We want to build a robot that looks after the litter in broiler houses. Growers walk the house every day to break up caked litter, spread disinfectant and check the air, and they can't find people for it. The robot should drive by itself among live birds, loosen the litter, put out disinfectant as a fine fog that settles low around them, and log temperature, humidity, ammonia and light. We'd make about 50 a year, each to order for one farm. It's a mid-priced machine: it has to pay for itself, but growers won't forgive one that dies in ammonia, dust and washdown.

It should loosen a strip at least 500 mm wide and 40 mm deep, and do half a 1,200 m² house on a charge. That means 4 hours of loosening, or 2 hours with fogging as well, and 20 litres of disinfectant on board. Keep it under 900 mm wide for the side doors, 1.25 m high for the raised drinker lines and 1.5 m long for the farm trailer, and under 120 kg with an empty tank. It must turn round in a 1.8 m aisle. A push of 50 N anywhere across the front has to stop it before a slow bird gets hurt. If it dies mid-house, two people must be able to push it out without lifting. String and feathers wrap round anything that works in litter, so the cover there has to come off without tools.

It charges on our floor dock, which has two sprung contacts 120 mm apart, standing 42 mm high. We're a small machine builder with general metalworking and assembly, and the usual subcontractors for castings, plastics, rubber, printed parts, coatings and electronics.

---

The birds set the speed. Half a 1,200 m² house in 4 hours, with a strip of about 560 mm overlapped to 500, needs 1,200 m of travel, or 0.083 m/s. I choose 0.1 m/s: slow enough for a bird to walk away, and 1,440 m in 4 hours leaves time for turns. With a person holding the remote it could do 0.44 m/s, with the litter tool off. At that speed it takes about 60 mm to stop, and the bumper has 17, so the drivers hold it to 0.1 m/s here too; the way in from the trailer gets slow.

**Turning between the drinker lines**

Steered front wheels lose on the aisle. With 480 mm between axles and 40 degrees of lock, the rear axle's middle runs on a 570 mm radius and the front corner sweeps a circle of about 2.3 m. Four driven wheels that skid round turn on the spot. The furthest points are then the corners of the soft rear curtain, and the circle is 1.58 m.

Skidding costs torque. Full, the robot weighs about 120 kg. At a friction of 0.6 the turn takes at most 0.6 × 1,177 N × 0.24 m = 170 N m, which over a 545 mm track is 155 N at each tyre, or 22 N m on a 140 mm radius. A 100 W motor with a 100:1 planetary gearbox gives 22 N m rated and 40 peak. That has no margin on the rating, but turns are short.

The same skid bends the wheel shaft: 177 N sideways at 140 mm, plus 294 N of weight 28.5 mm outside the outer bearing, makes 33 N m. On the 20 mm stainless steel at that bearing, this is 42 MPa. Each drive is a cartridge of motor, flange, shaft, two sealed bearings and housing, and comes out from outside once wheel and hub are off and its plug in the tub is undone.

The chassis is a folded 3 mm aluminium tub between the wheels. A welded tube frame would carry the load as well, but batteries and electronics would still need a sealed box. The tub is both, with welded bulkheads, gasketed decks and a membrane vent, so that cooling under a wash doesn't suck water in. Two 12.8 V, 50 Ah lithium iron phosphate batteries lie on its floor.

**Getting into the cake**

A dragged harrow is the simple answer. If loose litter leaves 150 N of pull to spare, then at 0.1 m/s that puts only 15 W into the cake. A driven rotor at 8 N m and 257 rpm puts in 215 W. So I use a 250 W geared motor, an enclosed chain and a rotor with twenty bent, bolted tines of wear steel, reaching 95 mm from its axis and covering 562 mm.

The rotor's steel frame swings on a cross shaft behind the rear bulkhead. The linear actuator only lifts: its pin sits in a slot with 36 mm of float, so the tool digs by its own weight and rides up over mounds. Skids 45 mm from the axis stop it about 50 mm deep. I estimate 16 kg for the swinging mass. Its centre then lies about 200 mm behind the pivot, as the motor hangs further back than the rotor. Lifting it from the bottom takes 157 N × 200 mm / 175 mm = 180 N, against 750 N rated.

The rotor may run only when lowered and driving forward. A comb-like guard about 80 mm behind the working tines closes the tail to 30 mm above the floor.

**Fog that falls**

Compressed-air nozzles make good fog, but 50 l/min at 3 bar takes about 120 W in theory and some 300 W from a small compressor. Eight ultrasonic mist modules take 160 W and need no pressure. They sit four to a side in printed nylon housings under a small fan. The fog drops through a duct between the tyres, with 15 mm clear at each, and an orifice in each duct sends a share to the two spouts at the nose.

The tank is formed HDPE; 20 litres stand about 115 mm deep in it. Tank, pump and housings share one stainless cradle, which lifts off after two screws and one plug. The ducts stay on the tub.

**Touching a bird**

A laser scanner on a mast sees walls and posts but looks over the birds, so contact has to be safe. An aluminium hoop floats in four nylon tees, and a sprung rod holds it forward. After 3 mm the rod's collar leaves an inductive safety sensor. The spring has 22 N at rest and 0.87 N/mm, so a central push trips it at about 24 N. A push at a corner swings the hoop about its far end and needs about half.

At 0.1 m/s, 0.1 s of reaction and the skid take 11 mm of the 17 mm of stroke left. At a corner the hoop trips after 6 mm. With 7 mm of side play in the front tees it would then have about 13 mm of swing left, which is thin; they have 11 mm of play, and that leaves about 20. A push beside the middle can now drive one end of the hoop back by 33 mm, so the side rails begin 35 mm behind the ends. Whether the margin is enough, a measured stop has to show. The bumper stops the rotor and forbids forward travel, but lets the robot back off. If everything fails, the rod bottoms in its guide, which I size for 650 N; the four wheels push 4 × 22 / 0.14 = 629 N at rated torque. For a moment their peak torque can push up to the limit of grip, about 700 N. That is over the 650 N, so the guide and its screws must be sized for it before release. The spouts reach 21 mm beyond the hoop's foremost point and almost 90 mm beyond its slanting sides, so they are rubber bends that fold aside.

**Making fifty a year**

Hood, nose and tower mask are thermoformed from ASA, since injection tools of that size make no sense here. This asks for draft of 3 degrees or more and generous radii. Sheet parts are laser-cut and folded, so a change costs only a new file. Ducts, housings, clips and guides are sintered in PA12, which allows closed channels and hollow sections without tools. Shafts, hubs and bearing housings are turned. Motors, drivers, bearings, wheels, sensors and draw latches are bought.

The loom stays inside the tub. One branch goes up into the tower through a split entry, one slack loop reaches the rotor motor, two short leads go to the actuator and the hood's switch, and one plug serves the fogging unit. The computer and safety relay are fed from ahead of the main contactor, so they stay alive after a stop.

Assembly runs from the welded tub to scarifier, wheel drives, batteries, trays and decks, then tower, nose, fogging unit and hood. For daily cleaning the hood comes off with two ring screws and four draw latches; a coded switch under it cuts the drives.

**Against the brief**

- Strip and depth: 562 mm and about 50 mm by geometry, but not shown in cake. Ribbons of 18 mm between neighbouring discs' tines, and of 6 mm in line with each disc, aren't cut directly, which leaves 460 mm of cut, and hard cake may hold up a tool that has only its weight. To be tested; the remedies are longer blades and ballast.
- 600 m² a charge: 720 m² before turning time; to be tested.
- Run time: 1,280 Wh, less 64 Wh kept for pushing it out, gives 4 hours at 300 W, and 2.5 hours at the 490 W I expect with fogging. The first holds only if the litter loads the rotor well below its rating. Aged batteries, a fifth down, give only 3.2 hours, so the load must prove lower than 300 W or the batteries must grow. To be tested.
- 20 litres: met. Fog rate, reach and the split between ducts and nose: to be tested.
- Size: met, at 1,340 mm long of 1,500 allowed, 799 wide of 900 and 1,119 high of 1,250.
- Mass: met on my estimate of 100 kg with an empty tank; to be weighed.
- Turning in 1.8 m: 1.58 m as drawn, if it starts within 100 mm of the aisle's middle. A sensing edge 40 mm deep across the whole tail makes that 1.65 m and 75 mm; whether a skidding turn keeps within this is to be tested.
- 50 N at the front: 24 N plus friction at hoop height; to be tested. An obstacle that hangs above the hoop isn't felt; the nose needs a sensing edge for that, which isn't drawn. Nor is there a rear bumper. That is a need missed: as the robot backs off by itself, its tail needs a pressure-sensing edge that stops it, with more give than the 11 mm a stop takes; this adds a little length, and a plug to undo by hand before the hood comes off. How the edge is carried past the tail's cut corners, and how its lead gets by the swinging tool, has to be worked out. The model below doesn't have the edge, and this holds up its release.
- Dock: to be tested. The pads are 120 mm apart at 36 mm, so they press the contacts down 6 mm, and the hoop passes about 6 mm above them, less the hoop's droop in its tees and what the loaded tyres sink. The soft rubber strips under the nose brush over them. The price is a low belly.
- Pushing it out: a key position opens the brakes, and I expect about 200 N; to be tested. A service socket feeds them if the battery is flat. But a dead wheel driver keeps its brakes shut, and a dead actuator leaves the tines down. Both need a release by hand, which isn't in the model yet.
- Cover without tools: met at the rotor. The hood comes off by hand. If the steel cover under it were welded on all round, string would have to be cut away from below its edge, so its rear part is a door on two ring screws. With the door off, the rotor lies open from behind up to 78 mm above its axis, and its discs reach 55. Whether the screws stay tight as the tool shakes is to be tested. The rest of the cover can't come off under the lifting ribs and the motor, and stays welded. The nose needs a screwdriver for two hose clips.
- Driving by itself: scanner, cameras and computer are drawn; the software has to be written and tried among birds.
- Climate log: to be tested. Ammonia and light are read at a vent in the tower's side, temperature and humidity by a probe in open air behind it.
- Ammonia, dust and washdown: sealed tub, mostly stainless screws, and sealed bearings; to be tested. The rotor motor, pump and valve lie outside the tub and still need a sealing grade for washdown. Ammonia can crack brass, so the nickelled bodies of sensors and plug should be stainless. Litter will scour the rotor's mild steel bare of paint; its life has to be worked out.
- Price: not costed; it has to be, against the hours saved, before anyone orders.

Changing a battery means taking off fogging unit, hood and rear deck. I accept that as a workshop job.

design.py (build123d, millimetres) builds the pieces and their assembly, and ends with product, the parts list, where each made piece names the folder of its shop programs. Its other words: bodies: what moves as one, the first standing still; joins: how the copies of a body hold; joints: a tree, each at 0 in the pose drawn; stops: copies that meet at the end of a range; loops: pins that close a linkage; couples: gears, screws, belts and cables; followers: pushed along until they touch; rolls: how it runs on the floor; springs: their two ends; cables: drawn only; order: each copy with the way it comes from, and how far; show: about six seconds of the product at work; along: threaded on before the wire is fixed; digs: goes into the ground; carries: the load of its use; yearly: how many are made in a year; spec: the ratings, loads, sizes and flows of such a product; drives: what moves each axis; tools: tool points with their payload. Part 1 of 5:

FILE: design.py
"""Octopus a four-wheeled barn robot that scarifies litter and fogs disinfectant.

x points forward, y to the left, z up; the origin lies on the floor midway between the axles.
"""
import functools
import math

from build123d import *


def sin(degrees):
    return math.sin(math.radians(degrees))


def cos(degrees):
    return math.cos(math.radians(degrees))


def tan(degrees):
    return math.tan(math.radians(degrees))


SIDES = (1, -1)  # left, right
UP, DOWN, FORE, AFT, LEFT, RIGHT = (0, 0, 1), (0, 0, -1), (1, 0, 0), (-1, 0, 0), (0, 1, 0), (0, -1, 0)
CLEAR = {3: 3.4, 4: 4.5, 5: 5.5, 6: 6.6, 8: 9, 10: 11}  # clearance holes, ISO 273
CLINCH = {4: (5.4, 7.9, 2), 5: (6.4, 8.7, 2), 6: (8.7, 11, 4)}  # self-clinching nuts: hole, body, height
THREAD_L = 20  # tapped ends of shafts
PILOT = {2.9: 2.2, 3.5: 2.7, 4.2: 3.3}  # for tapping screws in plastics
FOAM_T, GASKET_GAP, LIMITER_D = 3, 2, 10  # gaskets are squeezed by a third, down to their limiters

# Shells
WALL, DRAFT, END_LEAN = 3, 3, 4
RIM_Z, TOP_Z, SHELL_Y = 80, 380, 350
TAIL_X, TAIL_CORNER_X, TAIL_CORNER_HEADING, HOOD_FRONT, HOOD_R = -700, -652, 145, 90, 35
ARCH_Y, ARCH_REAR, ARCH_CROWN, ARCH_TOP_R, ARCH_FRONT_R = 361, -668, (-450, 376), 900, 255
NOTCH_X, NOTCH_Z = -112, 308
BAY_X, BAY_Y, BAY_R = -336, 238, 10  # the hood's opening for the module
NOSE_REAR, NOSE_X, NOSE_RIM, NOSE_R, SWEEP = 170, 532, 88, 42, 22.5
HATCH = (326, 180)  # the slot by which the nose slides on round the tower's feet: to x, half width
LATCH_X, LATCH_Y, LATCH, LATCH_THREAD, LATCH_RING = (-267, 250), 284, (100, 14, 2), 14, (32, 16, 3)  # ring: width, height, wire
LINK_X, LINK_Z, LINK, LINK_HOOK, LINK_WIRE = (60, 78, 183), (124, 293), (16, 1.5), 172, 3  # screws of the draw latch and of its keeper
CURTAIN_Y, CURTAIN_Z, CURTAIN_T, CURTAIN_SCREWS, CURTAIN_ROWS = 350, (15, 145), 2, (-250, -150, -50, 50, 150, 250), (94, 132)
TAIL_GUARD_Y, TAIL_GUARD_Z, TAIL_GUARD_T, COMB = (268, 338), (30, 145), 3, (14, 32, 42)  # y of bend and wing's end; comb: gap, pitch, height
STRIP_U, STRIP_Z, STRIP_T, STRIP_SCREWS, STRIP_SCREW_Z = (30, 340), (35, 126), 3, (60, 200, 315), 113
STRIP_WASHER = (12, 1)  # DIN 9021

# Tower
TOWER_X, TOWER_Y, KNEE_Z, SHOULDER_SLOPE, ROOF_Z, TRIM_T = 210, 238, 690, 29, 900, 8
TOWER_GAP = 4.5  # over the nose, whose formed top may be up to 2 thicker than its mean wall
BACK_T, BACK_GAP, BACK_FOOT, BACK_BOLTS = 2, 0.3, (176, 176), (190, 150)  # foot: from x, half width
TRUNK_X, CHEST_X, CHEST_Y, CHEST_LEAN, PORT_Z, PORT_D = 380, 386, 190, 11, 555, 40
BEAK_X, BEAK_Z, BEAK_SLOT = 460, 761, (76, 12)
LAMP_SLOT, LAMP_REACH, VENT_REACH = (88, 9), 2, 8
VENT_AT, VENT, VENT_WINDOW = (257, 492), (54, 116), (44, 106, 6)
VENT_ROOM, SENSOR_BACK, LIGHT_AT = (36, 32, -21), 14, (2, -29)  # the sensors' room: width, height, middle
MAST, MAST_WALL, MAST_PLATE_T, MAST_TOP = 40, 3, 6, 878
MAST_FOOT, MAST_BOLTS = (212, 322, 60), ((268, 44), (306, 44))
LOOM_X, LOOM_WINDOW, LOOM_ENTRY, LOOM_SCREW_Y, ENTRY_T = 287, (48, 26), (82, 33), 34, 10  # lugs and plugs pass the window
LOOM = {"battery": (-5, 14, 7), "return": (-5, 2, 7), "12 V": (6, 13, 5), "stop": (6, 0, 4), "CAN": (-5, -12, 4), "service": (6, -13, 5)}  # through the entry: x, y, diameter
MAST_HEAD, MAST_SCREW_Z, RIVET_NUT = (360, 50), (440, 640, 840), (7, 11)
SHELF_T, SHELF_W = 2, 36  # camera shelves
SHELVES = {"port": (533, 335, 312), "beak": (748, 438, 428)}  # top z, front x, camera screw x
SCANNER_X, SCANNER_Z, SCANNER_H, SCANNER_BOLTS, SCANNER_PCD = 316, 902, 114, (37, 39), 60
BALL_D, BALL_Z, BALL_BACK = 62, 1088, 14
COMPUTER_AT, STOP_AT, ISOLATOR_AT, ANTENNA_AT = (115, 520), (60, 790), (95, 680), (-60, 790)  # y, z
KEY_SWITCH_AT, SERVICE_AT, PROBE_AT = (115, 790), (165, 660), (150, 735)  # y, z
COMPUTER_BOLTS, ISOLATOR_BOLTS = 75, 24

# Chassis
WHEELBASE, AXLE_Z = 480, 140
SHEET_T, SHEET_R = 3, 4
TUB_Y, TUB_REAR, TUB_FRONT, FLOOR_Z, TUB_TOP, FLANGE = 190, -365, 330, 75, 371, 27
TUB_IN, FLOOR_TOP, BULKHEAD_REAR = TUB_Y - SHEET_T, FLOOR_Z + SHEET_T, -305
DECK_T, DECK_X, DECK_Y, EAR_Y, EAR_L = 4, (-420, 370), 222, 296, 106
DECK_JOINT, CROSSBAR, CROSSBAR_SCREWS = 131, (34, 6), (8, (-165, 0, 165))
DECK_Z = TUB_TOP + GASKET_GAP
DECK_TOP = DECK_Z + DECK_T
DECK_SCREW_X, DECK_SCREW_IN, DECK_SINK, BULKHEAD_SCREW_Y = (-345, -175, 0, 165, 310), 10, 9.2, 70
PIN_X, PIN_D, PIN_H = (-240, 90), 12, 13
SOCKET_AT, HOOD_SENSOR_AT = (152, 60), (-385, 60)
GLANDS_REAR, BREATHER_AT = ((130, 300), (-110, 300), (60, 300)), (0, 330)  # y, z
LEDGE, LEDGE_L, TRAY_Z, TRAY_T, TRAY, TRAY_X, TRAY_SCREWS = (25, 5), 150, 215, 4, (155, 370), (-217, 230), (55, 172)
TRAY_TOP = TRAY_Z + TRAY_T
BATTERY, BATTERY_Y, POLE, STRAP_W, STRAP_T, STRAP_X, BATTERY_TRAY_T = (197, 166, 170), 86, (70, 50), 30, 1.5, 111, 2
STRAP_PLAY, STRAP_PAD, STRAP_GAP = 0.5, (180, 6), 4
BATTERY_Z = FLOOR_TOP + BATTERY_TRAY_T
PAD_X, PAD_Y, PAD_Z, PAD, PAD_SCREW_X = 168, 60, 36, (60, 36, 6), 16  # the dock's sprung contacts stand 42 high: under the hoop, over the pads' face
HOLDER_T, HOLDER_WALL, HOLDER_RAMPS, PAD_BOSS, PAD_SLEEVE, PAD_WASHER = 8, 3, (16, 50), (18, 9), (10, 2, 43), (11, 1.2)
# Bought electrics on the trays: tray, y, length, width, height
UNITS = {"Wheel driver": ((0, 1), -108, 130, 100, 30), "Rotor driver": ((0,), -15, 120, 70, 30), "Contactor": ((0,), 58, 84, 56, 62),
         "Fuse holder": ((0,), 108, 100, 30, 32), "Bus block": ((0,), 144, 120, 30, 34), "Safety relay": ((1,), 70, 110, 44, 70), "Converter": ((1,), 128, 120, 58, 30)}
BOARD_T, CONTROLLER, CONTROLLER_Y, STANDOFF_H, STANDOFF_D = 1.6, (120, 84), -4, 12, 4.2
SENSOR_BOARD, FOG_BOARD, FOG_PLUG_X, BOARD_EDGE, BOARD_HOLE, BOARD_R = (36, 92), (110, 170), 44, 5, 3.2, 2
CONTROLLER_PLUGS = ((-38, 34), (38, 34), (14, 34), (36, -34), (-16, 34), (-36, -34))  # stop status, supply, computer, drivers, module, actuator
SENSOR_PLUGS = ((0, 32), (-11, 23), (0, 23), (11, 23))  # computer, three lamps

# Wheel drives, measured outward from the tub's wall
GEARBOX_D, GEARBOX_PILOT, GEARBOX_PCD, GEARBOX_SHAFT, GEARBOX_SHAFT_L, GEARBOX_KEY, GEARBOX_KEY_L = 62, 40, 52, 14, 35, 5, 25
CARTRIDGE_HOLE, CARTRIDGE_D, CARTRIDGE_PCD, MOTOR_FLANGE_T, HOUSING_FLANGE_T = 66, 100, 84, 6, 12
SHAFT_D, BEARING_D, BEARING_W, SLEEVE_D, SEAL_D = 20, 42, 12, 25, 35  # bearing 6004, seal 25 x 35 x 7
INBOARD_D, INBOARD_W, SHOULDER_D = 25, 9, 28  # bearing 61905, round the socket for the gearbox's shaft
BEARING_AT, K6, N7, SLIP = (27, 48), 0.01, -0.02, -0.02  # the fits' mean departures
SEAL_AT, HUB_AT, HUB_FACE, WEB_T = 60, 72, 94, 3
KEY_W, KEY_DEPTH, WHEEL_KEY_L, ROTOR_KEY_L, KEY_AT = 6, 3.5, 22, 16, 85  # DIN 6885 A 6 x 6
KEYWAY_TO = (9.3, 12.8)  # DIN 6885: from the axis to the keyway's floor in bores of 14 and 20
WHEEL_PCD, PLATE_PCD, PLATE_SINK, HUB_SPIGOT, HUB_END, HUB_PLATE, HUB_BOSS, HUB_THREAD = 80, 40, 11.4, 56, 99, (84, 4), (24, 8), (10, 21)
TYRE_D, TYRE_W, TYRE_AT, RIM_D, LUGS, STEM_R = 280, 95, 82.5, 152, 16, 48  # 6 inch rim

# Scarifier
PIVOT, ROTOR = (-340, 115), (-535, 126)  # x, z
PIVOT_D, BUSH_D, ARM_T, ARM_Y = 16, 18, 6, 179.5
CHEEK_Y, CHEEK_T, COVER_T, COVER_R, COVER_FLAT, BEAM, BEAM_WALL, BEAM_Z = 286, 4, 1.5, 108, 60, 30, 2, 162
CHEEK_OUT = CHEEK_Y + CHEEK_T
DOOR_LAP, DOOR_SCREW_Y = (18, 36), 190  # the door laps over the cover's rear slope between these rises from its lower bend
BEAM_X = ROTOR[0] + COVER_R + COVER_T + BEAM / 2
ROTOR_TUBE, ROTOR_HALF, DISC_D, DISC_T, DISC_PITCH, DISC_TWIST = (40, 3), 270, 110, 6, 116, 18
TINE_T, TINE_W, TINE_R, TINE_BEND, TINE_BLADE, TINE_BOLTS, TINE_LEAD, TINE_BEVEL, TINE_LAND = 3, 24, 92, 8, 46, (31, 45), 13, 30, 0.4
TINE_EDGE, TINE_HEEL = -TINE_W / 2 - TINE_LEAD, TINE_BEND + TINE_T + 3  # the edge runs on radius 95, and the blade's back clears the cut by 15 degrees
UNIT_BOLTS, UNIT_FOOT, UNIT_W, INSERT_D, TAKE_UP = 71, 11, 22, 28, 2.5  # flange unit KFL004; it slides down to tension the chain
CHAIN_PITCH, ROLLER_D, TEETH, CHAIN_Y, TOOTH_W, CHAIN_CENTRES = 9.525, 6.35, (13, 19), 316.5, 5.3, 161.7  # ISO 606 06B-1, 50 links
MOTOR = (ROTOR[0], ROTOR[1] + CHAIN_CENTRES)
STUB_END, STUB_KEY_Y = 331, 321.5
DEPTH, CHEEK_LOW, SKID_T, SKID_L, SKID_W = 24, 41, 2, 54, 51  # at full depth the skids lie level on the litter, 50 over the tines' tips
SKID_R = CHEEK_LOW + 2 * SKID_T
GUARD_W, GUARD_H, GUARD_WALL, GUARD_EARS = (53, 33), 44.5, 2.5, ((-64, 25), (64, 25), (0, CHAIN_CENTRES + 45))
RAM_TOP, RAM_END, RAM_STROKE, RAM_EYE, RAM_PIN, RAM_SHOULDER, LUG_T, RIB_T = (-335, 325), (-560, 261), 79, 21, 8.3, 30, 4, 4
FLOAT = 36  # the actuator only lifts: the scarifier digs by its weight of 150 N, and rises over a mound
RAM_L = math.dist(RAM_TOP, RAM_END)

# Bumper
TUBE_D, TUBE_WALL, TUBE_OFF, TUBE_DROP, TEE_L, TEE_D, TEE_TOP = 25, 3, 22, 27, 46, 33, 21
CLIP_D, CLIP_H, CLIP_SCREW_Z, CLIP_X = 32, 69, (38, 54), ((-556, -157), (207, 335))
RAIL_CLIP_W, RAIL_CLIP_LEAN, HOOP_DRAIN = 22, 18, (372, 8)
RAIL_X, COUPLER_X, CAP_L = (-648, 15), -365, 30
HOOP_REAR, HOOP_CORNER_X, HOOP_NOSE, HOOP_R, BUMP = 56, 425, (600, 42), 60, 20
HOOP_PLAY = (11, 1.2)  # in its front tees, sideways and upright: it swings 2 degrees, and a blow on a corner trips it after 0.5
PIVOT_WAIST = (0.8, 6, 2.6)  # the rear tees' bore: play at the waist, the waist's length, play at the mouths
HOOP_Y, HOOP_Z, RAIL_Y, RAIL_Z = SHELL_Y + TUBE_OFF, NOSE_RIM - TUBE_DROP, ARCH_Y + TUBE_OFF, RIM_Z - TUBE_DROP
ROD_D, ROD_Z, ROD_REAR, ROD_HEAD, COLLAR, COLLAR_PIN, WIPER = 10, 59, 235, (28, 14, 10), (20, 10), 4, (16, 4)  # head: diameter, length, socket
GUIDE_X, GUIDE_W, GUIDE_EAR_T, GUIDE_BOLTS = (208, 336, 440), 30, 6, ((225, 290), 23)
SENSOR_X, SENSOR_GAP, TRIP = 312, 1.5, 3  # the collar leaves the sensor after TRIP of the stroke
SPRING_D, SPRING_WIRE, SPRING_COILS, SPRING_FREE, SPRING_L = 14, 1.3, 14, 80, 55
COLLAR_X = SENSOR_X + TRIP - COLLAR[1]
SPRING_SEAT = COLLAR_X - SPRING_L

# Fog pipe at the nose
FOG_Z, FOG_OFF, FOG_U, PIPE_D, PIPE_WALL, FITTING_D = 125, 34, 140, 32, 2, 39
FOG_TEE_L, FOG_TEE_TOP, SOCKET_L, PIPE_L, FOG_CAP_L = 70, 54, 20, 127, 88
SPOUT_D, SPOUT_BORE, SPOUT_R, SPOUT_Z, SPOUT_FOOT, SPOUT_BARB_L, NOZZLE = 40, 32, 56, 143, -7, 32, (46, 8, 16, 33.2)  # nozzle: flare, its height, the spigot's length and diameter
WEEP_D, BEAD = 3, (26.6, 24.4, 5)  # drain of the pipe; bead of a barb: root, tip, length
SPIGOT_D, SPIGOT_BACK, SPIGOT_TOP, BARB_D, BARB_L, HOSE_D, HOSE_R, HOSE_Z = 28, 76, 58, 25, 24, 31, 45, 325

# Fogging module
CRADLE_T, CRADLE_X, CRADLE_Y, CRADLE_REAR_Z, CRADLE_FRONT_Z, CRADLE_POST, CRADLE_LIP, CRADLE_BOLTS = 2, (-330, 130), 234, 455, 490, 100, 205, (108, 45)
TANK_X, TANK_Y, TANK_WALL, TANK_RIM, TANK_TOP, TANK_R, CUSHION, CUSHION_X = (-412, 75), 203, 3.5, 25, 594, 20, (40, 320, 12), (-300, -145, 10)
TANK_Z = DECK_TOP + CRADLE_T + CUSHION[2]
LID_T, LID_X = 6, (-430, 100)
LID_Z = TANK_TOP + GASKET_GAP
LID_TOP = LID_Z + LID_T
BLOCK_L, BLOCK_W, BLOCK_Z, BLOCK_TOP, HEAD_TOP, PRINT_WALL, BLOCK_R = 214, 103, 384, 502, 588, 2, 10
BLOCK_SCREWS = [(s * 92, z) for s in SIDES for z in (402, 484)]  # x, z
HEAD_SCREWS = [(s * 82, 560) for s in SIDES]
WEIR_V, WEIR_Z, BATH_Z, MEMBRANE_X, MEMBRANE_V, MEMBRANE, CLAMP_SCREW_X = 47, 455, 404, (-66, -22, 22, 66), 24, (24, 4), 44
MEMBRANE_CAN, MEMBRANE_DISC, CLAMP = 32, 16, (176, 42, 3)
MEMBRANE_SEAT, EYELET = 3.4, (17, 13, 3)  # the seat squeezes the gasket by 15%; eyelets: outside, bore for a plug, length
MEMBRANE_MOUTH = 28.5  # the seat is a cone, which centres the gasket and is filled to 85%
LEAD_Z, LEVEL_Z, FEED_Z, FAN_LEAD_Z = 395, 440, 474, 516  # the level stands 33 over the membranes
FAN, FAN_H, FAN_HOLES, FAN_V = 80, 25, 71.5, 52  # 80 mm fan
DUCT_L, DUCT_V, DUCT_Z, DUCT_CURL = 170, (47, 93), 70, 45
DUCT_SCREW_X, DUCT_SCREW_Z, DUCT_GASKET = 96, (292, 350), (6, 4)  # gasket: free, squeezed
ORIFICE_Z, ORIFICE_D = 300, 17  # as narrow for the air as the way to the spout, so that each gets half the fog
BOX_X, BOX_Y, BOX_H, BOX_LID_H, BOX_POST = (-405, -255), (-15, 205), 66, 10, 7
BOX_AT = (sum(BOX_X) / 2, sum(BOX_Y) / 2)
BOX_LEADS, BOX_LEAD_Z = [15 * (k - 4.5) for k in range(10)], 19
LEAD_D, LEAD_SEAL, LEAD_WINDOW, LEAD_SCREW_Y = (4, 4, 4, 5, 3, 3, 5, 3, 3, 8), (180, 30), (150, 16), 83  # plugs pass the window
GAUGE_AT, GAUGE, FILLER_AT, PICKUP_AT = (-208, -128), (96, 64, 36), (-60, 150), (30, 5)
BRACKET_X, BRACKET_Y, BRACKET_TOP, BRACKET_BOLTS_Y = 104, (-228, -70), 708, (-190, -90)
PUMP_AT, VALVE_AT, PUMP_BOLTS = (-208, 642), (-122, 680), ((-12, 42), (-20, 16))  # y, z; bolts above those
PUMP, PUMP_HEAD_H, VALVE = (64, 58, 124), 50, (56, 84, 66)


# ---------------------------------------------------------------- helpers
def facet(point, heading, lean):
    """A plane through point that faces the heading (from +x toward +y) and leans back by lean; its x is level."""
    return Plane(point, x_dir=(-sin(heading), cos(heading), 0), z_dir=(cos(heading) * cos(lean), sin(heading) * cos(lean), sin(lean)))


def through(a, b, c):
    """The forward-facing plane through three points."""
    normal = (Vector(b) - Vector(a)).cross(Vector(c) - Vector(a))
    return Plane(a, z_dir=normal if normal.X > 0 else -normal)


def flipped(v):
    return Vector(v.X, -v.Y, v.Z)


def twin(plane):
    """The same plane on the robot's other side."""
    return Plane(flipped(plane.origin), x_dir=flipped(plane.x_dir), z_dir=flipped(plane.z_dir))


def both(*planes):
    return [p for plane in planes for p in (plane, twin(plane))]


def rounded(planes, radius, inset, blank=None):
    """The body behind the planes with all its edges rounded, and moved in by inset."""
    with BuildPart() as body:
        add(blank) if blank else Box(2400, 2400, 2400)
        for plane in planes:
            split(bisect_by=plane.offset(-radius), keep=Keep.BOTTOM)
        offset(amount=radius - inset, kind=Kind.ARC)
    return body.part


def seat(point, way=UP):
    """The place of a screw, nut or hole at point, with its z along way."""
    return Location(Plane(point, z_dir=way))


def behind(place, depth):
    """The place of the nut for a screw at place, depth further in."""
    return place * Pos(0, 0, -depth) * Rot(180, 0, 0)


def ring(count, pcd, z=0.0, start=0):
    return [Pos(pcd / 2 * cos(start + 360 * k / count), pcd / 2 * sin(start + 360 * k / count), z) for k in range(count)]


def corners(x, y, z=0.0):
    return [Pos(a * x, b * y, z) for a in SIDES for b in SIDES]


def span(x0, x1, y0, y1, z0, z1, mode=Mode.ADD):
    with Locations(((x0 + x1) / 2, (y0 + y1) / 2, (z0 + z1) / 2)):
        Box(abs(x1 - x0), abs(y1 - y0), abs(z1 - z0), mode=mode)


def posts(places, d, height, mode=Mode.ADD):
    with Locations(*places):
        Cylinder(d / 2, height, align=(Align.CENTER, Align.CENTER, Align.MIN), mode=mode)


def holes(places, d, depth, over=1):
    """Holes down the z of each place."""
    posts([place * Pos(0, 0, -depth) for place in places], d, depth + over, Mode.SUBTRACT)


def slab(length, width, radius, z0, z1, at=(0, 0), mode=Mode.ADD):
    with BuildSketch(Plane.XY.offset(z0)) as outline:
        with Locations(at):
            RectangleRounded(length, width, radius)
    extrude(outline.sketch, z1 - z0, mode=mode)


def slot(plane, length, width, z0, z1, mode=Mode.ADD):
    with BuildSketch(plane.offset(z0)) as outline:
        SlotOverall(length, width)
    extrude(outline.sketch, z1 - z0, mode=mode)


def strip(plane, points, thickness, radius):
    """The section of a bent sheet: one face runs through the points, the other lies to their left."""
    line = [Vector(p) for p in points]
    ways = [(b - a).normalized() for a, b in zip(line, line[1:])]
    lefts = [Vector(-w.Y, w.X) for w in ways]
    other = [p + (a + b) * (thickness / (1 + a.dot(b))) for p, a, b in zip(line, [lefts[0], *lefts], [*lefts, lefts[-1]])]
    with BuildSketch(plane) as section:
        Polygon(*reversed(other), *line, align=None)
        for k in range(1, len(line) - 1):
            inner, outer = (other[k], line[k]) if ways[k - 1].cross(ways[k]).Z > 0 else (line[k], other[k])
            fillet(section.vertices().sort_by_distance(inner)[0], radius)
            fillet(section.vertices().sort_by_distance(outer)[0], radius + thickness)
    return section.sketch


def stepped(start, steps, edge=0.5, inside=False):
    """A turned outline as (diameter, z) from steps of (diameter, to z), with its outer corners chamfered."""
    way, points = -1 if inside else 1, []
    for k, (d, end) in enumerate(steps):
        first = k == 0 or way * (d - steps[k - 1][0]) > 2 * edge
        last = k == len(steps) - 1 or way * (d - steps[k + 1][0]) > 2 * edge
        points += [(d - 2 * way * edge, start), (d, start + edge)] if first else [(d, start)]
        points += [(d, end - edge), (d - 2 * way * edge, end)] if last else [(d, end)]
        start = end
    return points


def turned(outside, inside=None, mode=Mode.ADD):
    """Revolves an outline of (diameter, z) about z."""
    inside = inside or [(0, outside[0][1]), (0, outside[-1][1])]
    with BuildSketch(Plane.XZ) as section:
        Polygon(*[(d / 2, z) for d, z in outside + inside[::-1]], align=None)
    revolve(section.sketch, Axis.Z, mode=mode)


def bead(place):
    """The ridge at the end of a hose barb."""
    with Locations(place):
        Cone(BEAD[0] / 2, BEAD[1] / 2, BEAD[2], align=(Align.CENTER, Align.CENTER, Align.MAX))


def piped(path, d, bore=0, mode=Mode.ADD):
    with BuildSketch(Plane(path @ 0, z_dir=path % 0)) as section:
        Circle(d / 2)
        if bore:
            Circle(bore / 2, mode=Mode.SUBTRACT)
    sweep(section.sketch, path, mode=mode)


def run(points, radius):
    with BuildLine() as path:
        FilletPolyline(*points, radius=radius)
    return path.wire()


def across(y):
    """The side view at y: its x is the robot's x, its y the robot's z, and it faces right."""
    return Plane.XZ.offset(-y)


# ---------------------------------------------------------------- places that several pieces share
def flank(half, x, z, side):
    """A place on the drafted side of a shell."""
    return Location(facet((x, side * (half - (z - RIM_Z) * tan(DRAFT)), z), side * 90, DRAFT))


def cheek_front(u, z, side):
    """A place on a front face of the nose, u from its ridge."""
    back = (z - RIM_Z) * tan(END_LEAN) / cos(SWEEP)
    return Location(facet((NOSE_X - back - u * sin(SWEEP), side * u * cos(SWEEP), z), side * SWEEP, END_LEAN))


def tail(y, z):
    return Location(facet((TAIL_X + (z - RIM_Z) * tan(END_LEAN), y, z), 180, END_LEAN))


WHEELS = [Location(Plane((x, s * TUB_Y, AXLE_Z), x_dir=FORE, z_dir=(0, s, 0))) for x in (WHEELBASE / 2, -WHEELBASE / 2) for s in SIDES]
CARTRIDGE_BOLTS = [wheel * at for wheel in WHEELS for at in ring(4, CARTRIDGE_PCD, start=45)]
TUB_DECK_SCREWS = [Pos(x, s * (TUB_Y + FLANGE - DECK_SCREW_IN), 0) for x in DECK_SCREW_X for s in SIDES]
BULKHEADS = [Pos(TUB_FRONT, 0, 0), Pos(BULKHEAD_REAR, 0, 0) * Rot(0, 0, 180)]
BULKHEAD_SCREWS = [Pos(FLANGE - DECK_SCREW_IN, s * BULKHEAD_SCREW_Y, 0) for s in SIDES]
FLANGE_SCREWS = TUB_DECK_SCREWS + [wall * at for wall in BULKHEADS for at in BULKHEAD_SCREWS]
JOINT_SCREWS = [Pos(DECK_JOINT + s * CROSSBAR_SCREWS[0], y, 0) for s in SIDES for y in CROSSBAR_SCREWS[1]]
DECK_SCREWS = FLANGE_SCREWS + JOINT_SCREWS
STRAP_BOLTS = corners(STRAP_X, BATTERY_Y)
GUIDE_SCREWS = [Pos(x, s * GUIDE_BOLTS[1], 0) for x in GUIDE_BOLTS[0] for s in SIDES]
LOOM_SCREWS = [Pos(LOOM_X, s * LOOM_SCREW_Y, 0) for s in SIDES]
DUCT_SCREWS = [seat((a * DUCT_SCREW_X, s * TUB_Y, z), (0, s, 0)) for s in SIDES for a in SIDES for z in DUCT_SCREW_Z]
HOLDER_SCREWS = [Pos(PAD_X, s * (PAD_Y + 36), 0) for s in SIDES]
PAD_SCREWS = [Pos(PAD_X, 0, 0) * at for at in corners(PAD_SCREW_X, PAD_Y)]
LATCHES = [Pos(x, s * LATCH_Y, 0) for x in LATCH_X for s in SIDES]
MAST_SCREWS = [Pos(x, s * y, 0) for x, y in MAST_BOLTS for s in SIDES]
BACK_SCREWS = [Pos(BACK_BOLTS[0], s * BACK_BOLTS[1], 0) for s in SIDES]
CRADLE_SCREWS = [Pos(CRADLE_BOLTS[0], s * CRADLE_BOLTS[1], 0) for s in SIDES]
DECK_NUTS = LATCHES + MAST_SCREWS + BACK_SCREWS + CRADLE_SCREWS
SCANNER_SCREWS = [Pos(SCANNER_X, 0, 0) * at for at in corners(*SCANNER_BOLTS)]
SCANNER_THREADS = [behind(at, 0) for at in ring(2, SCANNER_PCD, start=90)]
SCANNER_FIXINGS = [Pos(SCANNER_X, 0, SCANNER_Z - 4) * at for at in SCANNER_THREADS]

CLIPS = [Pos(x, s * y, z) * Rot(0, 0, 90 - s * 90) for xs, y, z in zip(CLIP_X, (RAIL_Y, HOOP_Y), (RAIL_Z, HOOP_Z)) for s in SIDES for x in xs]
CLIP_SCREWS = [seat((0, -TUBE_OFF - (z - TUBE_DROP) * tan(DRAFT), z), (0, -cos(DRAFT), -sin(DRAFT))) for z in CLIP_SCREW_Z]
LINK_SCREWS = [[flank(SHELL_Y, x, z, s) for s in SIDES for z in LINK_Z] for x in LINK_X]
CURTAIN_HOLES = [tail(y, z) for y in CURTAIN_SCREWS for z in CURTAIN_ROWS]
TAIL_HOLES = [Pos(y, (z - RIM_Z) / cos(END_LEAN), 0) for y in CURTAIN_SCREWS for z in CURTAIN_ROWS]  # the same, seen from the tail's rim
STRIP_HOLES = [cheek_front(u, STRIP_SCREW_Z, s) for s in SIDES for u in STRIP_SCREWS]
FOG_TEES = [Pos(cheek_front(FOG_U, FOG_Z, s).position) * Rot(0, 0, s * SWEEP) * Pos(FOG_OFF, 0, 0) for s in SIDES]
FOG_FACE = facet((-FOG_OFF, 0, 0), 0, END_LEAN)  # the nose's face, seen from a tee

TOWER_SIDE = facet((TOWER_X, TOWER_Y, TOP_Z), 90 - DRAFT, 0)
TOWER_SLOPE = Plane((TOWER_X, TOWER_Y, KNEE_Z), x_dir=(0, -sin(SHOULDER_SLOPE), cos(SHOULDER_SLOPE)), z_dir=(sin(DRAFT), cos(DRAFT) * cos(SHOULDER_SLOPE), cos(DRAFT) * sin(SHOULDER_SLOPE)))
ROOF = facet((TOWER_X, 0, ROOF_Z), 0, 90 - DRAFT)
BROW = through((262, 145, 838), (325, 58, 757), (335, 122, 838))
CHIN = through((BEAK_X, 50, 745), (BEAK_X, -50, 745), (335, 0, 622))


def along(plane, a, b):
    """A plane on the given one, midway between a and b, with its x from a to b."""
    a, b = (Vector(p) - plane.z_dir * (Vector(p) - plane.origin).dot(plane.z_dir) for p in (a, b))
    return Plane((a + b) / 2, x_dir=b - a, z_dir=plane.z_dir)


LAMP_PLANES = [*both(along(BROW, (280, 124, 824), (328, 72, 778))), along(CHIN, (348, 0, 635), (412, 0, 698))]
LAMP_CUTS = [*both(Plane(Location(LAMP_PLANES[0]) * Rot(-10, 0, 0))), LAMP_PLANES[2]]  # slots lean as the mask lies in the jaws
VENT_PLANE = facet((VENT_AT[0], -TOWER_Y + (VENT_AT[0] - TOWER_X) * tan(DRAFT), VENT_AT[1]), DRAFT - 90, 0)
VENT_CUT = Plane(Location(VENT_PLANE) * Rot(-6, -2, 0))  # the window leans likewise
MASK_BLOCKS = [Pos(TOWER_X, s * TOWER_Y, z) * Rot(90 - s * 90, 0, 0) for s in SIDES for z in (412, 650)]
MASK_BLOCKS += [Pos(TOWER_X, s * TOWER_Y, KNEE_Z) * Rot(90 - s * (90 - SHOULDER_SLOPE), 0, 0) * Pos(0, 0, s * 120) for s in SIDES]
MASK_BLOCK_SCREW = seat((0, -12, 0), AFT)
BACK_HOLES = {name: [seat((TOWER_X - BACK_T, y, z), AFT) for y, z in points] for name, points in {
    "mast": [(0, z) for z in MAST_SCREW_Z], "stop": [STOP_AT], "antenna": [ANTENNA_AT], "knob": [ISOLATOR_AT], "key": [KEY_SWITCH_AT], "service": [SERVICE_AT], "probe": [PROBE_AT],
    "computer": [(COMPUTER_AT[0] + a * COMPUTER_BOLTS / 2, COMPUTER_AT[1] + b * COMPUTER_BOLTS / 2) for a in SIDES for b in SIDES],
    "isolator": [(ISOLATOR_AT[0] + s * ISOLATOR_BOLTS, ISOLATOR_AT[1]) for s in SIDES]}.items()}
SHELF_SCREWS = {name: [seat((TOWER_X + MAST, 0, z - drop), FORE) for drop in (18, 38)] for name, (z, _, _) in SHELVES.items()}
CAMERA_SCREWS = {name: [seat((x, s * 9, z - SHELF_T), DOWN) for s in SIDES] for name, (z, _, x) in SHELVES.items()}

ATOMISERS = [Rot(0, 0, 90 - s * 90) * Pos(0, CRADLE_Y, 0) for s in SIDES]
RIM_MID = TANK_RIM / 2
LID_POST_SCREWS = corners(50, TANK_Y + RIM_MID)
LID_EDGE_SCREWS = [Pos(x, s * (TANK_Y + RIM_MID), 0) for x in (-380, -270, -160) for s in SIDES]
LID_EDGE_SCREWS += [Pos((LID_X[0] + TANK_X[0]) / 2, y, 0) for y in (-165, -55, 55, 165)] + [Pos(TANK_X[1] + RIM_MID, y, 0) for y in (20, 130)]
LID_BRACKET_SCREWS = [Pos(TANK_X[1] + RIM_MID, y, 0) for y in BRACKET_BOLTS_Y]
LID_SCREWS = LID_POST_SCREWS + LID_EDGE_SCREWS + LID_BRACKET_SCREWS
BOX = (BOX_X[1] - BOX_X[0], BOX_Y[1] - BOX_Y[0])
BOX_POSTS = [Pos(a * (BOX[0] / 2 - BOX_POST), b * (BOX[1] / 2 - BOX_POST), 0) for a in (-1, 0, 1) for b in (-1, 0, 1) if a or b]
BOX_FEET = corners(45, 92)
GAUGE_SCREWS = [Pos(GAUGE_AT[0] + s * 36, GAUGE_AT[1], 0) for s in SIDES]
FILLER_SCREWS = [Pos(FILLER_AT[0] + s * 33, FILLER_AT[1], 0) for s in SIDES]
PUMP_SCREWS = [seat((BRACKET_X - CRADLE_T, y, z + rise), AFT) for (y, z), rises in zip((PUMP_AT, VALVE_AT), PUMP_BOLTS) for rise in rises]


def on_deck(places, end):
    """Those that lie on the front deck (end = 1) or the rear deck (-1)."""
    return [at for at in places if end * (at.position.X - DECK_JOINT) > 0]


def board_holes(size):
    return corners(size[0] / 2 - BOARD_EDGE, size[1] / 2 - BOARD_EDGE)


SENSOR_HOLES = [Pos(0, s * (SENSOR_BOARD[1] / 2 - BOARD_EDGE), 0) for s in SIDES]


def unit_places(name):
    trays, y = UNITS[name][:2]
    return [Pos(TRAY_X[k], y, TRAY_TOP) for k in trays]


def unit_holes(name):
    return [Pos(s * (UNITS[name][2] / 2 - 6), 0, 0) for s in SIDES]


# ---------------------------------------------------------------- shells
UNDER = facet((0, 0, -20), 0, -90)
TOP = facet((0, 0, TOP_Z), 0, 90)


@functools.cache
def hood_body(inset):
    """The rear hood as a solid: a box with cut corners, and a swelling on each side over wheel and rotor."""
    with BuildPart() as arch:
        with BuildSketch(Plane.XZ):
            with BuildLine():
                crown = CenterArc((ARCH_CROWN[0], ARCH_CROWN[1] - ARCH_TOP_R), ARCH_TOP_R - HOOD_R, 105, -25)
                shoulder = JernArc(crown @ 1, crown % 1, ARCH_FRONT_R - HOOD_R, -75)
                leg = PolarLine(shoulder @ 1, 120, -85)
                Polyline(leg @ 1, ((crown @ 0).X, (leg @ 1).Y), crown @ 0)
            make_face()
        extrude(amount=400, both=True)
    with BuildPart() as body:
        add(rounded([TOP, UNDER, facet((TAIL_X, 0, RIM_Z), 180, END_LEAN), facet((HOOD_FRONT + 70, 0, RIM_Z), 0, END_LEAN),
                     *both(facet((0, SHELL_Y, RIM_Z), 90, DRAFT), facet((TAIL_CORNER_X, SHELL_Y, RIM_Z), TAIL_CORNER_HEADING, END_LEAN))], HOOD_R, inset))
        add(rounded([facet((ARCH_REAR, 0, RIM_Z), 180, END_LEAN), *both(facet((0, ARCH_Y, RIM_Z), 90, DRAFT))], HOOD_R, inset, arch.part))
    return body.part


HOOD_HOLES = [clip * at * Pos(0, 0, WALL) for clip in CLIPS[:4] for at in CLIP_SCREWS] + LINK_SCREWS[0] + LINK_SCREWS[1] + CURTAIN_HOLES
NOSE_HOLES = [clip * at * Pos(0, 0, WALL) for clip in CLIPS[4:] for at in CLIP_SCREWS] + LINK_SCREWS[2] + STRIP_HOLES
SPIGOT_HOLES = [tee * seat((-FOG_OFF + 3, 0, 0), FORE) for tee in FOG_TEES]


def make_hood():
    with BuildPart() as hood:
        add(hood_body(0))
        add(hood_body(WALL), mode=Mode.SUBTRACT)
        span(TAIL_X - 10, HOOD_FRONT, -400, 400, RIM_Z, TOP_Z + 10, Mode.INTERSECT)
        span(NOTCH_X, HOOD_FRONT + 10, -400, 400, NOTCH_Z, TOP_Z + 10, Mode.SUBTRACT)
        slab(-2 * BAY_X, 2 * BAY_Y, BAY_R, TOP_Z - 10, TOP_Z + 10, mode=Mode.SUBTRACT)
        holes([Pos(0, 0, TOP_Z) * at for at in LATCHES[:2]], CLEAR[6], WALL + 1)
        holes(HOOD_HOLES, CLEAR[4], WALL + 1)
    return hood.part


@functools.cache
def nose_body(inset):
    return rounded([TOP, UNDER, facet((NOSE_REAR - 75, 0, RIM_Z), 180, END_LEAN),
                    *both(facet((0, SHELL_Y, RIM_Z), 90, DRAFT), facet((NOSE_X, 0, RIM_Z), SWEEP, END_LEAN))], NOSE_R, inset)


def make_nose():
    with BuildPart() as nose:
        add(nose_body(0))
        add(nose_body(WALL), mode=Mode.SUBTRACT)
        span(NOSE_REAR, NOSE_X + 10, -400, 400, NOSE_RIM, TOP_Z + 10, Mode.INTERSECT)
        slab(2 * (HATCH[0] - NOSE_REAR), 2 * HATCH[1], 6, TOP_Z - 10, TOP_Z + 10, (NOSE_REAR, 0), Mode.SUBTRACT)
        holes([Pos(0, 0, TOP_Z) * at for at in LATCHES[2:]], CLEAR[6], WALL + 1)
        holes(NOSE_HOLES, CLEAR[4], WALL + 1)
        holes(SPIGOT_HOLES, SPIGOT_D + 1, WALL + 6)
    return nose.part


@functools.cache
def mask_body(inset):
    """The tower as a solid: trunk, cheeks, chest, head and beak, each a rounded crystal."""
    with BuildPart() as body:
        add(rounded([facet((150, 0, 0), 180, 0), facet((0, 0, 320), 0, -90), facet((TRUNK_X, 0, TOP_Z), 0, END_LEAN),
                     *both(TOWER_SIDE, TOWER_SLOPE, through((376, 228, 410), (266, 232, 680), (370, 40, 440)))], 18, inset))
        add(rounded([facet((155, 0, 0), 180, 0), facet((0, 0, 560), 0, -90), facet((0, 0, 865), 0, 90), facet((325, 0, 700), 0, 0),
                     *both(TOWER_SIDE.offset(-16), TOWER_SLOPE, through((264, 222, 680), (254, 140, 850), (312, 50, 700)))], 18, inset))
        add(rounded([facet((180, 0, 0), 180, 0), facet((0, 0, 330), 0, -90), facet((CHEST_X, 0, TOP_Z), 0, CHEST_LEAN), facet((0, 0, 760), 0, 90),
                     *both(TOWER_SIDE.offset(-38), through((380, 215, 410), (338, 25, 625), (300, 135, 600)))], 12, inset))
        add(rounded([facet((160, 0, 0), 180, 0), ROOF, facet((374, 0, 880), 0, 15),
                     *both(through((TOWER_X, 80, ROOF_Z), (TOWER_X, 136, 875), (330, 72, 894)), through((TOWER_X, 136, 868), (TOWER_X, 154, 820), (330, 129, 860)),
                           through((328, 132, 858), (372, 55, 878), (380, 60, 820)), BROW)], 14, inset))
        add(rounded([facet((240, 0, 0), 180, 0), facet((BEAK_X, 0, BEAK_Z), 0, 0), through((BEAK_X, 50, 778), (BEAK_X, -50, 778), (366, 0, 880)), CHIN, facet((0, 0, 880), 0, 90),
                     *both(through((BEAK_X, 56, 765), (325, 66, 775), (335, 22, 625)), facet((325, 68, 775), 86, 0))], 10, inset))
    return body.part


BEAK_PLANE = facet((BEAK_X, 0, BEAK_Z), 0, 0)
PORT = seat((CHEST_X - (PORT_Z - TOP_Z) * tan(CHEST_LEAN) + 6, 0, PORT_Z), FORE)
ROOF_HOLES = [(Pos(0, 0, ROOF_Z) * at, 13) for at in SCANNER_SCREWS] + [(Pos(SCANNER_X, 0, ROOF_Z), 20)]


def make_mask():
    with BuildPart() as mask:
        add(mask_body(0))
        add(mask_body(WALL), mode=Mode.SUBTRACT)
        span(TOWER_X + BACK_GAP, BEAK_X + 10, -300, 300, TOP_Z + TOWER_GAP, ROOF_Z + 10, Mode.INTERSECT)
        for plane in LAMP_CUTS:
            slot(plane, *LAMP_SLOT, -WALL - LAMP_REACH, LAMP_REACH, Mode.SUBTRACT)
        slot(BEAK_PLANE, *BEAK_SLOT, -WALL - 1, 1, Mode.SUBTRACT)
        with BuildSketch(VENT_CUT):
            RectangleRounded(*VENT_WINDOW)
        extrude(amount=WALL + VENT_REACH, both=True, mode=Mode.SUBTRACT)
        holes([PORT], PORT_D, 16)
        for place, d in ROOF_HOLES:
            holes([place], d, 14)
    return mask.part


def make_trim():
    """A foam collar on the nose. It closes round the tower's foot as the nose slides home, and passes under nothing."""
    def flank_y(x):
        return TOWER_Y - (x - TOWER_X) * tan(DRAFT)

    front = CHEST_X + TRIM_T
    outer = [(TOWER_X, TOWER_Y + TRIM_T), (front, flank_y(front) + TRIM_T)]
    inner = [(TOWER_X, TOWER_Y), (TRUNK_X, flank_y(TRUNK_X)), (TRUNK_X, CHEST_Y), (CHEST_X, CHEST_Y - 6)]
    with BuildPart() as trim:
        for half, radius, mode in ((outer, 18 + TRIM_T, Mode.ADD), (inner, 18, Mode.SUBTRACT)):
            with BuildSketch() as outline:
                Polygon(*[(x, -y) for x, y in half], *half[::-1], align=None)
                fillet(outline.vertices().filter_by(lambda v: v.X > TOWER_X + 1 and abs(v.Y) > CHEST_Y + 1), radius)
            extrude(amount=TRIM_T, mode=mode)
    return trim.part


def make_tower_back():
    """Stands on the deck, within the nose's slot."""
    shoulder = (136, KNEE_Z + (TOWER_Y - 136) / tan(SHOULDER_SLOPE))
    half = [(BACK_FOOT[1], DECK_TOP - 1), (BACK_FOOT[1], TOP_Z + TOWER_GAP), (TOWER_Y, TOP_Z + TOWER_GAP), (TOWER_Y, KNEE_Z), shoulder, (80, ROOF_Z)]
    with BuildPart() as back:
        extrude(strip(Plane.XZ, [(BACK_FOOT[0], DECK_TOP), (TOWER_X, DECK_TOP), (TOWER_X, ROOF_Z + 1)], BACK_T, BACK_T), TOWER_Y + 1, both=True)
        with BuildSketch(Plane.YZ) as outline:
            Polygon(*half, *[(-y, z) for y, z in half[::-1]], align=None)
            fillet(outline.vertices().filter_by(lambda v: v.Y > KNEE_Z - 1), 18)
        extrude(amount=TOWER_X + 1, mode=Mode.INTERSECT)
        holes([Pos(0, 0, DECK_TOP + BACK_T) * at for at in BACK_SCREWS], CLEAR[6], BACK_T)
        holes([block * MASK_BLOCK_SCREW * Pos(0, 0, BACK_T) for block in MASK_BLOCKS], CLEAR[4], BACK_T)
        for name, d in (("mast", CLEAR[5]), ("computer", CLEAR[4]), ("isolator", CLEAR[4]), ("stop", 22.5), ("knob", 22.5), ("key", 22.5), ("service", 22.5), ("antenna", 10.5), ("probe", 10.5)):
            holes(BACK_HOLES[name], d, BACK_T)
    return back.part


def make_mask_block():
    """Bonded inside the mask's edge."""
    with BuildPart() as block:
        span(0, 22, -21, 0, -14, 14)
        split(bisect_by=facet((0, 0, 0), 90 - DRAFT, 0).offset(-WALL - 0.1), keep=Keep.BOTTOM)
        holes([MASK_BLOCK_SCREW], PILOT[4.2], 23)
    return block.part


def make_vent():
    """The black cowl on the tower's right side, through which the gas sensor breathes and the light sensor looks."""
    with BuildPart() as vent:
        slab(*VENT, 7, 0, 3)
        slab(VENT[0] - 6, 52, 6, 3, 13, (0, -VENT[1] / 2 + 29))
        slab(VENT_WINDOW[0] - 0.6, VENT_WINDOW[1] - 0.6, VENT_WINDOW[2], -WALL, 0)
        width, height, middle = VENT_ROOM
        slab(width + 2 * PRINT_WALL, height + 2 * PRINT_WALL, 5, 0.4 - SENSOR_BACK, 0, (0, middle))  # keeps the tower's warm air from the sensors
        slab(width, height, 3, -SENSOR_BACK, 10.5, (0, middle), Mode.SUBTRACT)
        holes([Pos(*LIGHT_AT, 13)], 5, 3)
        for x in (-12, 0, 12):
            span(x - 4, x + 4, -VENT[1] / 2, -30, 4.5, 9.5, Mode.SUBTRACT)
        posts([at * Pos(0, 0, -SENSOR_BACK) for at in SENSOR_HOLES], 7, SENSOR_BACK)
        holes([behind(at, SENSOR_BACK) for at in SENSOR_HOLES], PILOT[2.9], 10)
    return vent.part


def make_latch():
    """Spreads the grip of a ring screw on the shell."""
    with BuildPart() as latch:
        slot(Plane.XY, *LATCH[:2], 0, LATCH[2])
        Hole(CLEAR[6] / 2)
    return latch.part


def make_latch_screw():
    """Turned by its ring, without a tool."""
    width, height, wire = LATCH_RING
    x, z = (width - wire) / 2, height - wire / 2
    with BuildPart() as screw:
        turned([(4.8, -LATCH_THREAD), (6, 0.6 - LATCH_THREAD), (6, 0), (LATCH[1], 0), (LATCH[1], 5), (LATCH[1] - 3, 6.5)])
        piped(run([(4, 0, 3.5), (x, 0, 3.5), (x, 0, z), (-x, 0, z), (-x, 0, 3.5), (-4, 0, 3.5)], 4), wire)
    return screw.part


def make_link():
    """A draw latch on the hood's edge, with its lever in the gap; x runs forward from x = 0 of the robot."""
    width, t = LINK
    pivot, bar, side, z = HOOD_FRONT + 40, LINK_HOOK + LINK_WIRE / 2, (width + LINK_WIRE) / 2 + 0.4, t + LINK_WIRE
    with BuildPart() as link:
        slot(Plane(((LINK_X[0] + pivot) / 2, 0, 0)), pivot - LINK_X[0] + width, width, 0, t)
        span(pivot - 5, pivot + 5, t - width / 2, width / 2 - t, t, 9)
        with BuildSketch(Plane.XZ):
            Polygon((pivot + 6, 2.5), (pivot + 6, 11), (HOOD_FRONT + 8, 11), (HOOD_FRONT - 2, 13), (HOOD_FRONT - 2, 11.5), (HOOD_FRONT + 14, 2.5), align=None)
        extrude(amount=width / 2, both=True)
        posts([seat((pivot, -width / 2 - 1, 7.5), LEFT)], 4, width + 2)
        piped(run([(pivot - 16, 3, z), (pivot - 16, side, z), (bar, side, z), (bar, -side, z), (pivot - 16, -side, z), (pivot - 16, -3, z)], 2.5), LINK_WIRE)
        holes([Pos(x, 0, t) for x in LINK_X[:2]], CLEAR[4], t)
    return link.part


def make_link_keeper():
    t = LINK[1]
    lip = t + 1.5 * LINK_WIRE + 0.2
    with BuildPart() as keeper:
        with BuildSketch(Plane.XZ):
            Polygon((LINK_HOOK - t, 0), (LINK_X[2] + 6, 0), (LINK_X[2] + 6, t), (LINK_HOOK, t), (LINK_HOOK, lip), (LINK_HOOK + LINK_WIRE, lip), (LINK_HOOK + LINK_WIRE, lip + t), (LINK_HOOK - t, lip + t), align=None)
        extrude(amount=LINK[0] / 2 - 2, both=True)
        holes([Pos(LINK_X[2], 0, t)], CLEAR[4], t)
    return keeper.part


def make_hood_tag():
    """The hood's switch reads its code through the wall."""
    with BuildPart() as tag:
        turned([(20, 0), (20, 3), (18, 4)])
    return tag.part


def make_curtain():
    """Keeps thrown litter under the hood."""
    with BuildPart() as curtain:
        slab(2 * CURTAIN_Y, CURTAIN_Z[1] - CURTAIN_Z[0], 8, 0, CURTAIN_T, (0, sum(CURTAIN_Z) / 2 - RIM_Z))
        holes([at * Pos(0, 0, CURTAIN_T) for at in TAIL_HOLES], CLEAR[4], CURTAIN_T)
    return curtain.part


def make_tail_guard():
    """Shuts tail and corners to 30 over the floor, 80 behind the tines: ISO 13857 for a foot. Litter passes through its comb."""
    (bend, end), (low, top), (gap, pitch, height) = TAIL_GUARD_Y, [z - RIM_Z for z in TAIL_GUARD_Z], COMB
    wing = (end - bend) * tan(180 - TAIL_CORNER_HEADING)
    with BuildPart() as guard:
        extrude(strip(Plane.XZ.offset(-low), [(end, -wing), (bend, 0), (-bend, 0), (-end, -wing)], TAIL_GUARD_T, SHEET_R), top - low, dir=LEFT)
        with BuildSketch():
            with Locations((0, low)), GridLocations(pitch, 0, 2 * bend // pitch, 1):
                SlotOverall(2 * height, gap, rotation=90)
        extrude(amount=-TAIL_GUARD_T, mode=Mode.SUBTRACT)
        holes(TAIL_HOLES, CLEAR[4], TAIL_GUARD_T)
    return guard.part

def make_bird_strip():
    """Hangs behind the bumper and eases the birds aside."""
    with BuildPart() as skirt:
        with BuildSketch():
            with Locations((sum(STRIP_U) / 2, sum(STRIP_Z) / 2 - STRIP_SCREW_Z)):
                RectangleRounded(STRIP_U[1] - STRIP_U[0], STRIP_Z[1] - STRIP_Z[0], 6)
            with Locations((FOG_U, FOG_Z - STRIP_SCREW_Z)):
                Circle(26, mode=Mode.SUBTRACT)
            with Locations(*[(u, 0) for u in STRIP_SCREWS]):
                Circle(CLEAR[4] / 2, mode=Mode.SUBTRACT)
        extrude(amount=STRIP_T / 2, both=True)
    return skirt.part


# ---------------------------------------------------------------- mast and sensors
MAST_NUTS = [at * Pos(0, 0, -BACK_T) for at in BACK_HOLES["mast"]] + SHELF_SCREWS["port"] + SHELF_SCREWS["beak"]
LOOM_PLANE = Plane((LOOM_X, 0, 0), x_dir=LEFT, z_dir=UP)


def make_mast():
    with BuildPart() as mast:
        with BuildSketch(Plane.XY.offset(DECK_TOP + MAST_PLATE_T)):
            with Locations((TOWER_X + MAST / 2, 0)):
                Rectangle(MAST, MAST)
                Rectangle(MAST - 2 * MAST_WALL, MAST - 2 * MAST_WALL, mode=Mode.SUBTRACT)
        extrude(amount=MAST_TOP - DECK_TOP - MAST_PLATE_T)
        holes(MAST_NUTS, RIVET_NUT[0], MAST_WALL + 1)
    return mast.part


def make_rivet_nut():
    d, length = RIVET_NUT
    with BuildPart() as nut:
        turned([(d - 0.6, -length), (d, 0.5 - length), (d, 0)], [(5, -length), (5, 0)])
    return nut.part


def make_mast_foot():
    with BuildPart() as foot:
        slab(MAST_FOOT[1] - MAST_FOOT[0], 2 * MAST_FOOT[2], 6, 0, MAST_PLATE_T, ((MAST_FOOT[0] + MAST_FOOT[1]) / 2, 0))
        holes([at * Pos(0, 0, MAST_PLATE_T) for at in MAST_SCREWS], CLEAR[6], MAST_PLATE_T)
        slot(LOOM_PLANE, *[size + 1 for size in LOOM_ENTRY], 0, MAST_PLATE_T, Mode.SUBTRACT)
    return foot.part


def make_loom_grommet():
    """A split cable entry: its frame closes round slit inserts once the cables are through, with their lugs and plugs on."""
    with BuildPart() as grommet:
        slot(LOOM_PLANE, *LOOM_ENTRY, 0, ENTRY_T)
        for x, y, d in LOOM.values():
            holes([Pos(LOOM_X + x, y, ENTRY_T)], d, ENTRY_T)
        holes([at * Pos(0, 0, ENTRY_T) for at in LOOM_SCREWS], CLEAR[4], ENTRY_T)
    return grommet.part


def make_mast_head():
    with BuildPart() as head:
        slab(MAST_HEAD[0] - TOWER_X, 2 * MAST_HEAD[1], 10, 0, MAST_PLATE_T, ((MAST_HEAD[0] + TOWER_X) / 2, 0))
        holes([at * Pos(0, 0, MAST_PLATE_T) for at in SCANNER_SCREWS], 5, MAST_PLATE_T)
        holes([Pos(SCANNER_X, 0, MAST_PLATE_T)], 20, MAST_PLATE_T)
    return head.part


def make_shelf(name):
    z, front, _ = SHELVES[name]
    x = TOWER_X + MAST
    with BuildPart() as shelf:
        extrude(strip(Plane.XZ, [(front, z), (x, z), (x, z - 48)], SHELF_T, SHELF_T), SHELF_W / 2, both=True)
        holes([at * Pos(0, 0, SHELF_T) for at in SHELF_SCREWS[name]], CLEAR[5], SHELF_T)
        holes(CAMERA_SCREWS[name], CLEAR[4], SHELF_T)
    return shelf.part


def make_port_shelf():
    return make_shelf("port")


def make_beak_shelf():
    return make_shelf("beak")


def make_scanner_foot():
    """Lies on its gasket over the roof, and stands through it on the mast's head."""
    legs = [Pos(0, 0, MAST_TOP + MAST_PLATE_T) * at for at in SCANNER_SCREWS]
    with BuildPart() as foot:
        slab(96, 100, 11, ROOF_Z - 12, SCANNER_Z, (SCANNER_X, 0))
        split(bisect_by=ROOF.offset(GASKET_GAP))
        posts(legs, 12, SCANNER_Z - MAST_TOP - MAST_PLATE_T)
        holes([Pos(0, 0, SCANNER_Z) * at for at in SCANNER_SCREWS], CLEAR[5], 20)
        holes([Pos(SCANNER_X, 0, SCANNER_Z)], 20, 12)
        holes(SCANNER_FIXINGS, CLEAR[4], 4)
        posts(SCANNER_FIXINGS, 8.5, 8, Mode.SUBTRACT)
    return foot.part


def make_scanner_gasket():
    with BuildPart() as gasket:
        slab(94, 98, 10, 0, FOAM_T)
        holes(corners(*SCANNER_BOLTS, FOAM_T), 12.6, FOAM_T)
        holes([Pos(0, 0, FOAM_T)], 20, FOAM_T)
    return gasket.part


def make_scanner():
    with BuildPart() as scanner:
        turned([(90, 0), (92, 2), (92, 42), (84, 46), (84, 82), (90, 84), (90, SCANNER_H - 5), (82, SCANNER_H)])
        holes(SCANNER_THREADS, 4, 10)
        holes([Pos(-BALL_BACK, 0, SCANNER_H)], 12, 12)
    return scanner.part


def make_ball_camera():
    height = BALL_Z - SCANNER_Z - SCANNER_H
    with BuildPart() as camera:
        turned([(12, -10), (12, 0), (34, 0), (34, 8), (24, 14), (24, 32), (34, height - 20)])
        with Locations((0, 0, height)):
            Sphere(BALL_D / 2)
    return camera.part


def make_port_camera():
    z, _, x = SHELVES["port"]
    with BuildPart() as camera:
        span(x - 22, x + 20, -21, 21, z, PORT_Z + 21)
        posts([seat((x + 20, 0, PORT_Z), FORE)], PORT_D - 1.5, 18)
        holes([seat((x + 38, 0, PORT_Z), FORE)], PORT_D - 10, 1.5)
        holes([at * Pos(0, 0, -SHELF_T) for at in CAMERA_SCREWS["port"]], 4, 8)
    return camera.part


def make_beak_camera():
    z, _, x = SHELVES["beak"]
    with BuildPart() as camera:
        with BuildSketch(Plane.YZ.offset(x - 8)):
            with Locations((0, z + 12.5)):
                RectangleRounded(90, 25, 10)
        extrude(amount=30)
        holes([at * Pos(0, 0, -SHELF_T) for at in CAMERA_SCREWS["beak"]], 4, 8)
    return camera.part


def make_lamp():
    with BuildPart() as lamp:
        slot(Plane.XY, LAMP_SLOT[0] - 1, LAMP_SLOT[1] - 1.4, -9, 0)
        slot(Plane.XY, LAMP_SLOT[0] + 4, LAMP_SLOT[1] + 3, 0, 1)
    return lamp.part


def make_beak_window():
    with BuildPart() as window:
        slot(Plane.XY, BEAK_SLOT[0] - 0.3, BEAK_SLOT[1] - 0.3, -WALL, 0)
        slot(Plane.XY, BEAK_SLOT[0] + 3, BEAK_SLOT[1] + 3, 0, 1)
    return window.part


def make_computer():
    with BuildPart() as computer:
        slab(116, 116, 8, -42, 0)
        for k in range(-5, 6):
            span(-58, 58, 10 * k - 2.5, 10 * k + 2.5, -42, -34, Mode.SUBTRACT)
        holes(corners(COMPUTER_BOLTS / 2, COMPUTER_BOLTS / 2), 4, 10)  # VESA 75
    return computer.part


def make_isolator():
    with BuildPart() as isolator:
        slab(60, 60, 6, -40, 0)
        posts([Pos()], 22, 24)
        span(-10, 10, -4, 4, 24, 36)
        holes([Pos(s * ISOLATOR_BOLTS, 0, 0) for s in SIDES], 4, 10)
    return isolator.part


def make_stop_button():
    with BuildPart() as button:
        turned([(22, -40), (22, 0), (30, 0), (30, 8), (20, 8), (20, 16), (40, 18), (40, 26), (28, 32)])
    return button.part


def make_key_switch():
    with BuildPart() as switch:
        turned([(22, -34), (22, 0), (30, 0), (30, 6), (20, 8), (20, 14)])
        span(-4, 4, -1, 1, 8, 14, Mode.SUBTRACT)
    return switch.part


def make_service_socket():
    """With its screw cap on."""
    with BuildPart() as socket:
        turned([(22, -34), (22, 0), (30, 0), (30, 4), (26, 4), (26, 18), (23, 20)])
    return socket.part


def make_climate_probe():
    """Stands in the open air, away from all that warms the tower."""
    with BuildPart() as probe:
        turned([(10, -16), (10, 0), (18, 0), (18, 6), (12, 8), (12, 56), (14, 56), (14, 78), (10, 80)])
    return probe.part


def make_antenna():
    with BuildPart() as antenna:
        turned([(10, -12), (10, 0), (34, 0), (34, 8), (26, 36), (16, 40)])
    return antenna.part


def make_panel_nut(d):
    with BuildPart() as nut:
        with BuildSketch():
            RegularPolygon(d / 2 + 3.5, 6, major_radius=False)
            Circle(d / 2, mode=Mode.SUBTRACT)
        extrude(amount=4)
    return nut.part


# ---------------------------------------------------------------- bumper
HOOP_PATH = [(x, s * y, HOOP_Z) for s in (-1, 1) for x, y in [(HOOP_REAR, HOOP_Y), (HOOP_CORNER_X, HOOP_Y), HOOP_NOSE][::-s]]
HOOP_DRAINS = [seat((HOOP_DRAIN[0], s * (HOOP_Y + TUBE_D / 2), HOOP_Z), (0, s, 0)) for s in SIDES]
# The hoop floats in its tees. A sprung rod presses it forward against its two sleeves; struck off centre, it swings about the far one and still drives the rod back
ROD_TIP = HOOP_NOSE[0] - TUBE_D / 2
ROD_L = ROD_TIP - ROD_HEAD[1] + ROD_HEAD[2] - ROD_REAR
ROD_PIN = seat((-ROD_D / 2, 0, COLLAR_X + COLLAR[1] / 2 - ROD_REAR), AFT)
BUMPER_ROD = stepped(0, [(ROD_D, ROD_L)])
COLLAR_HOLE = seat((-COLLAR[0] / 2, 0, COLLAR[1] / 2), AFT)
BUMP_SENSOR = Pos(SENSOR_X, 0, ROD_Z + COLLAR[0] / 2 + SENSOR_GAP)
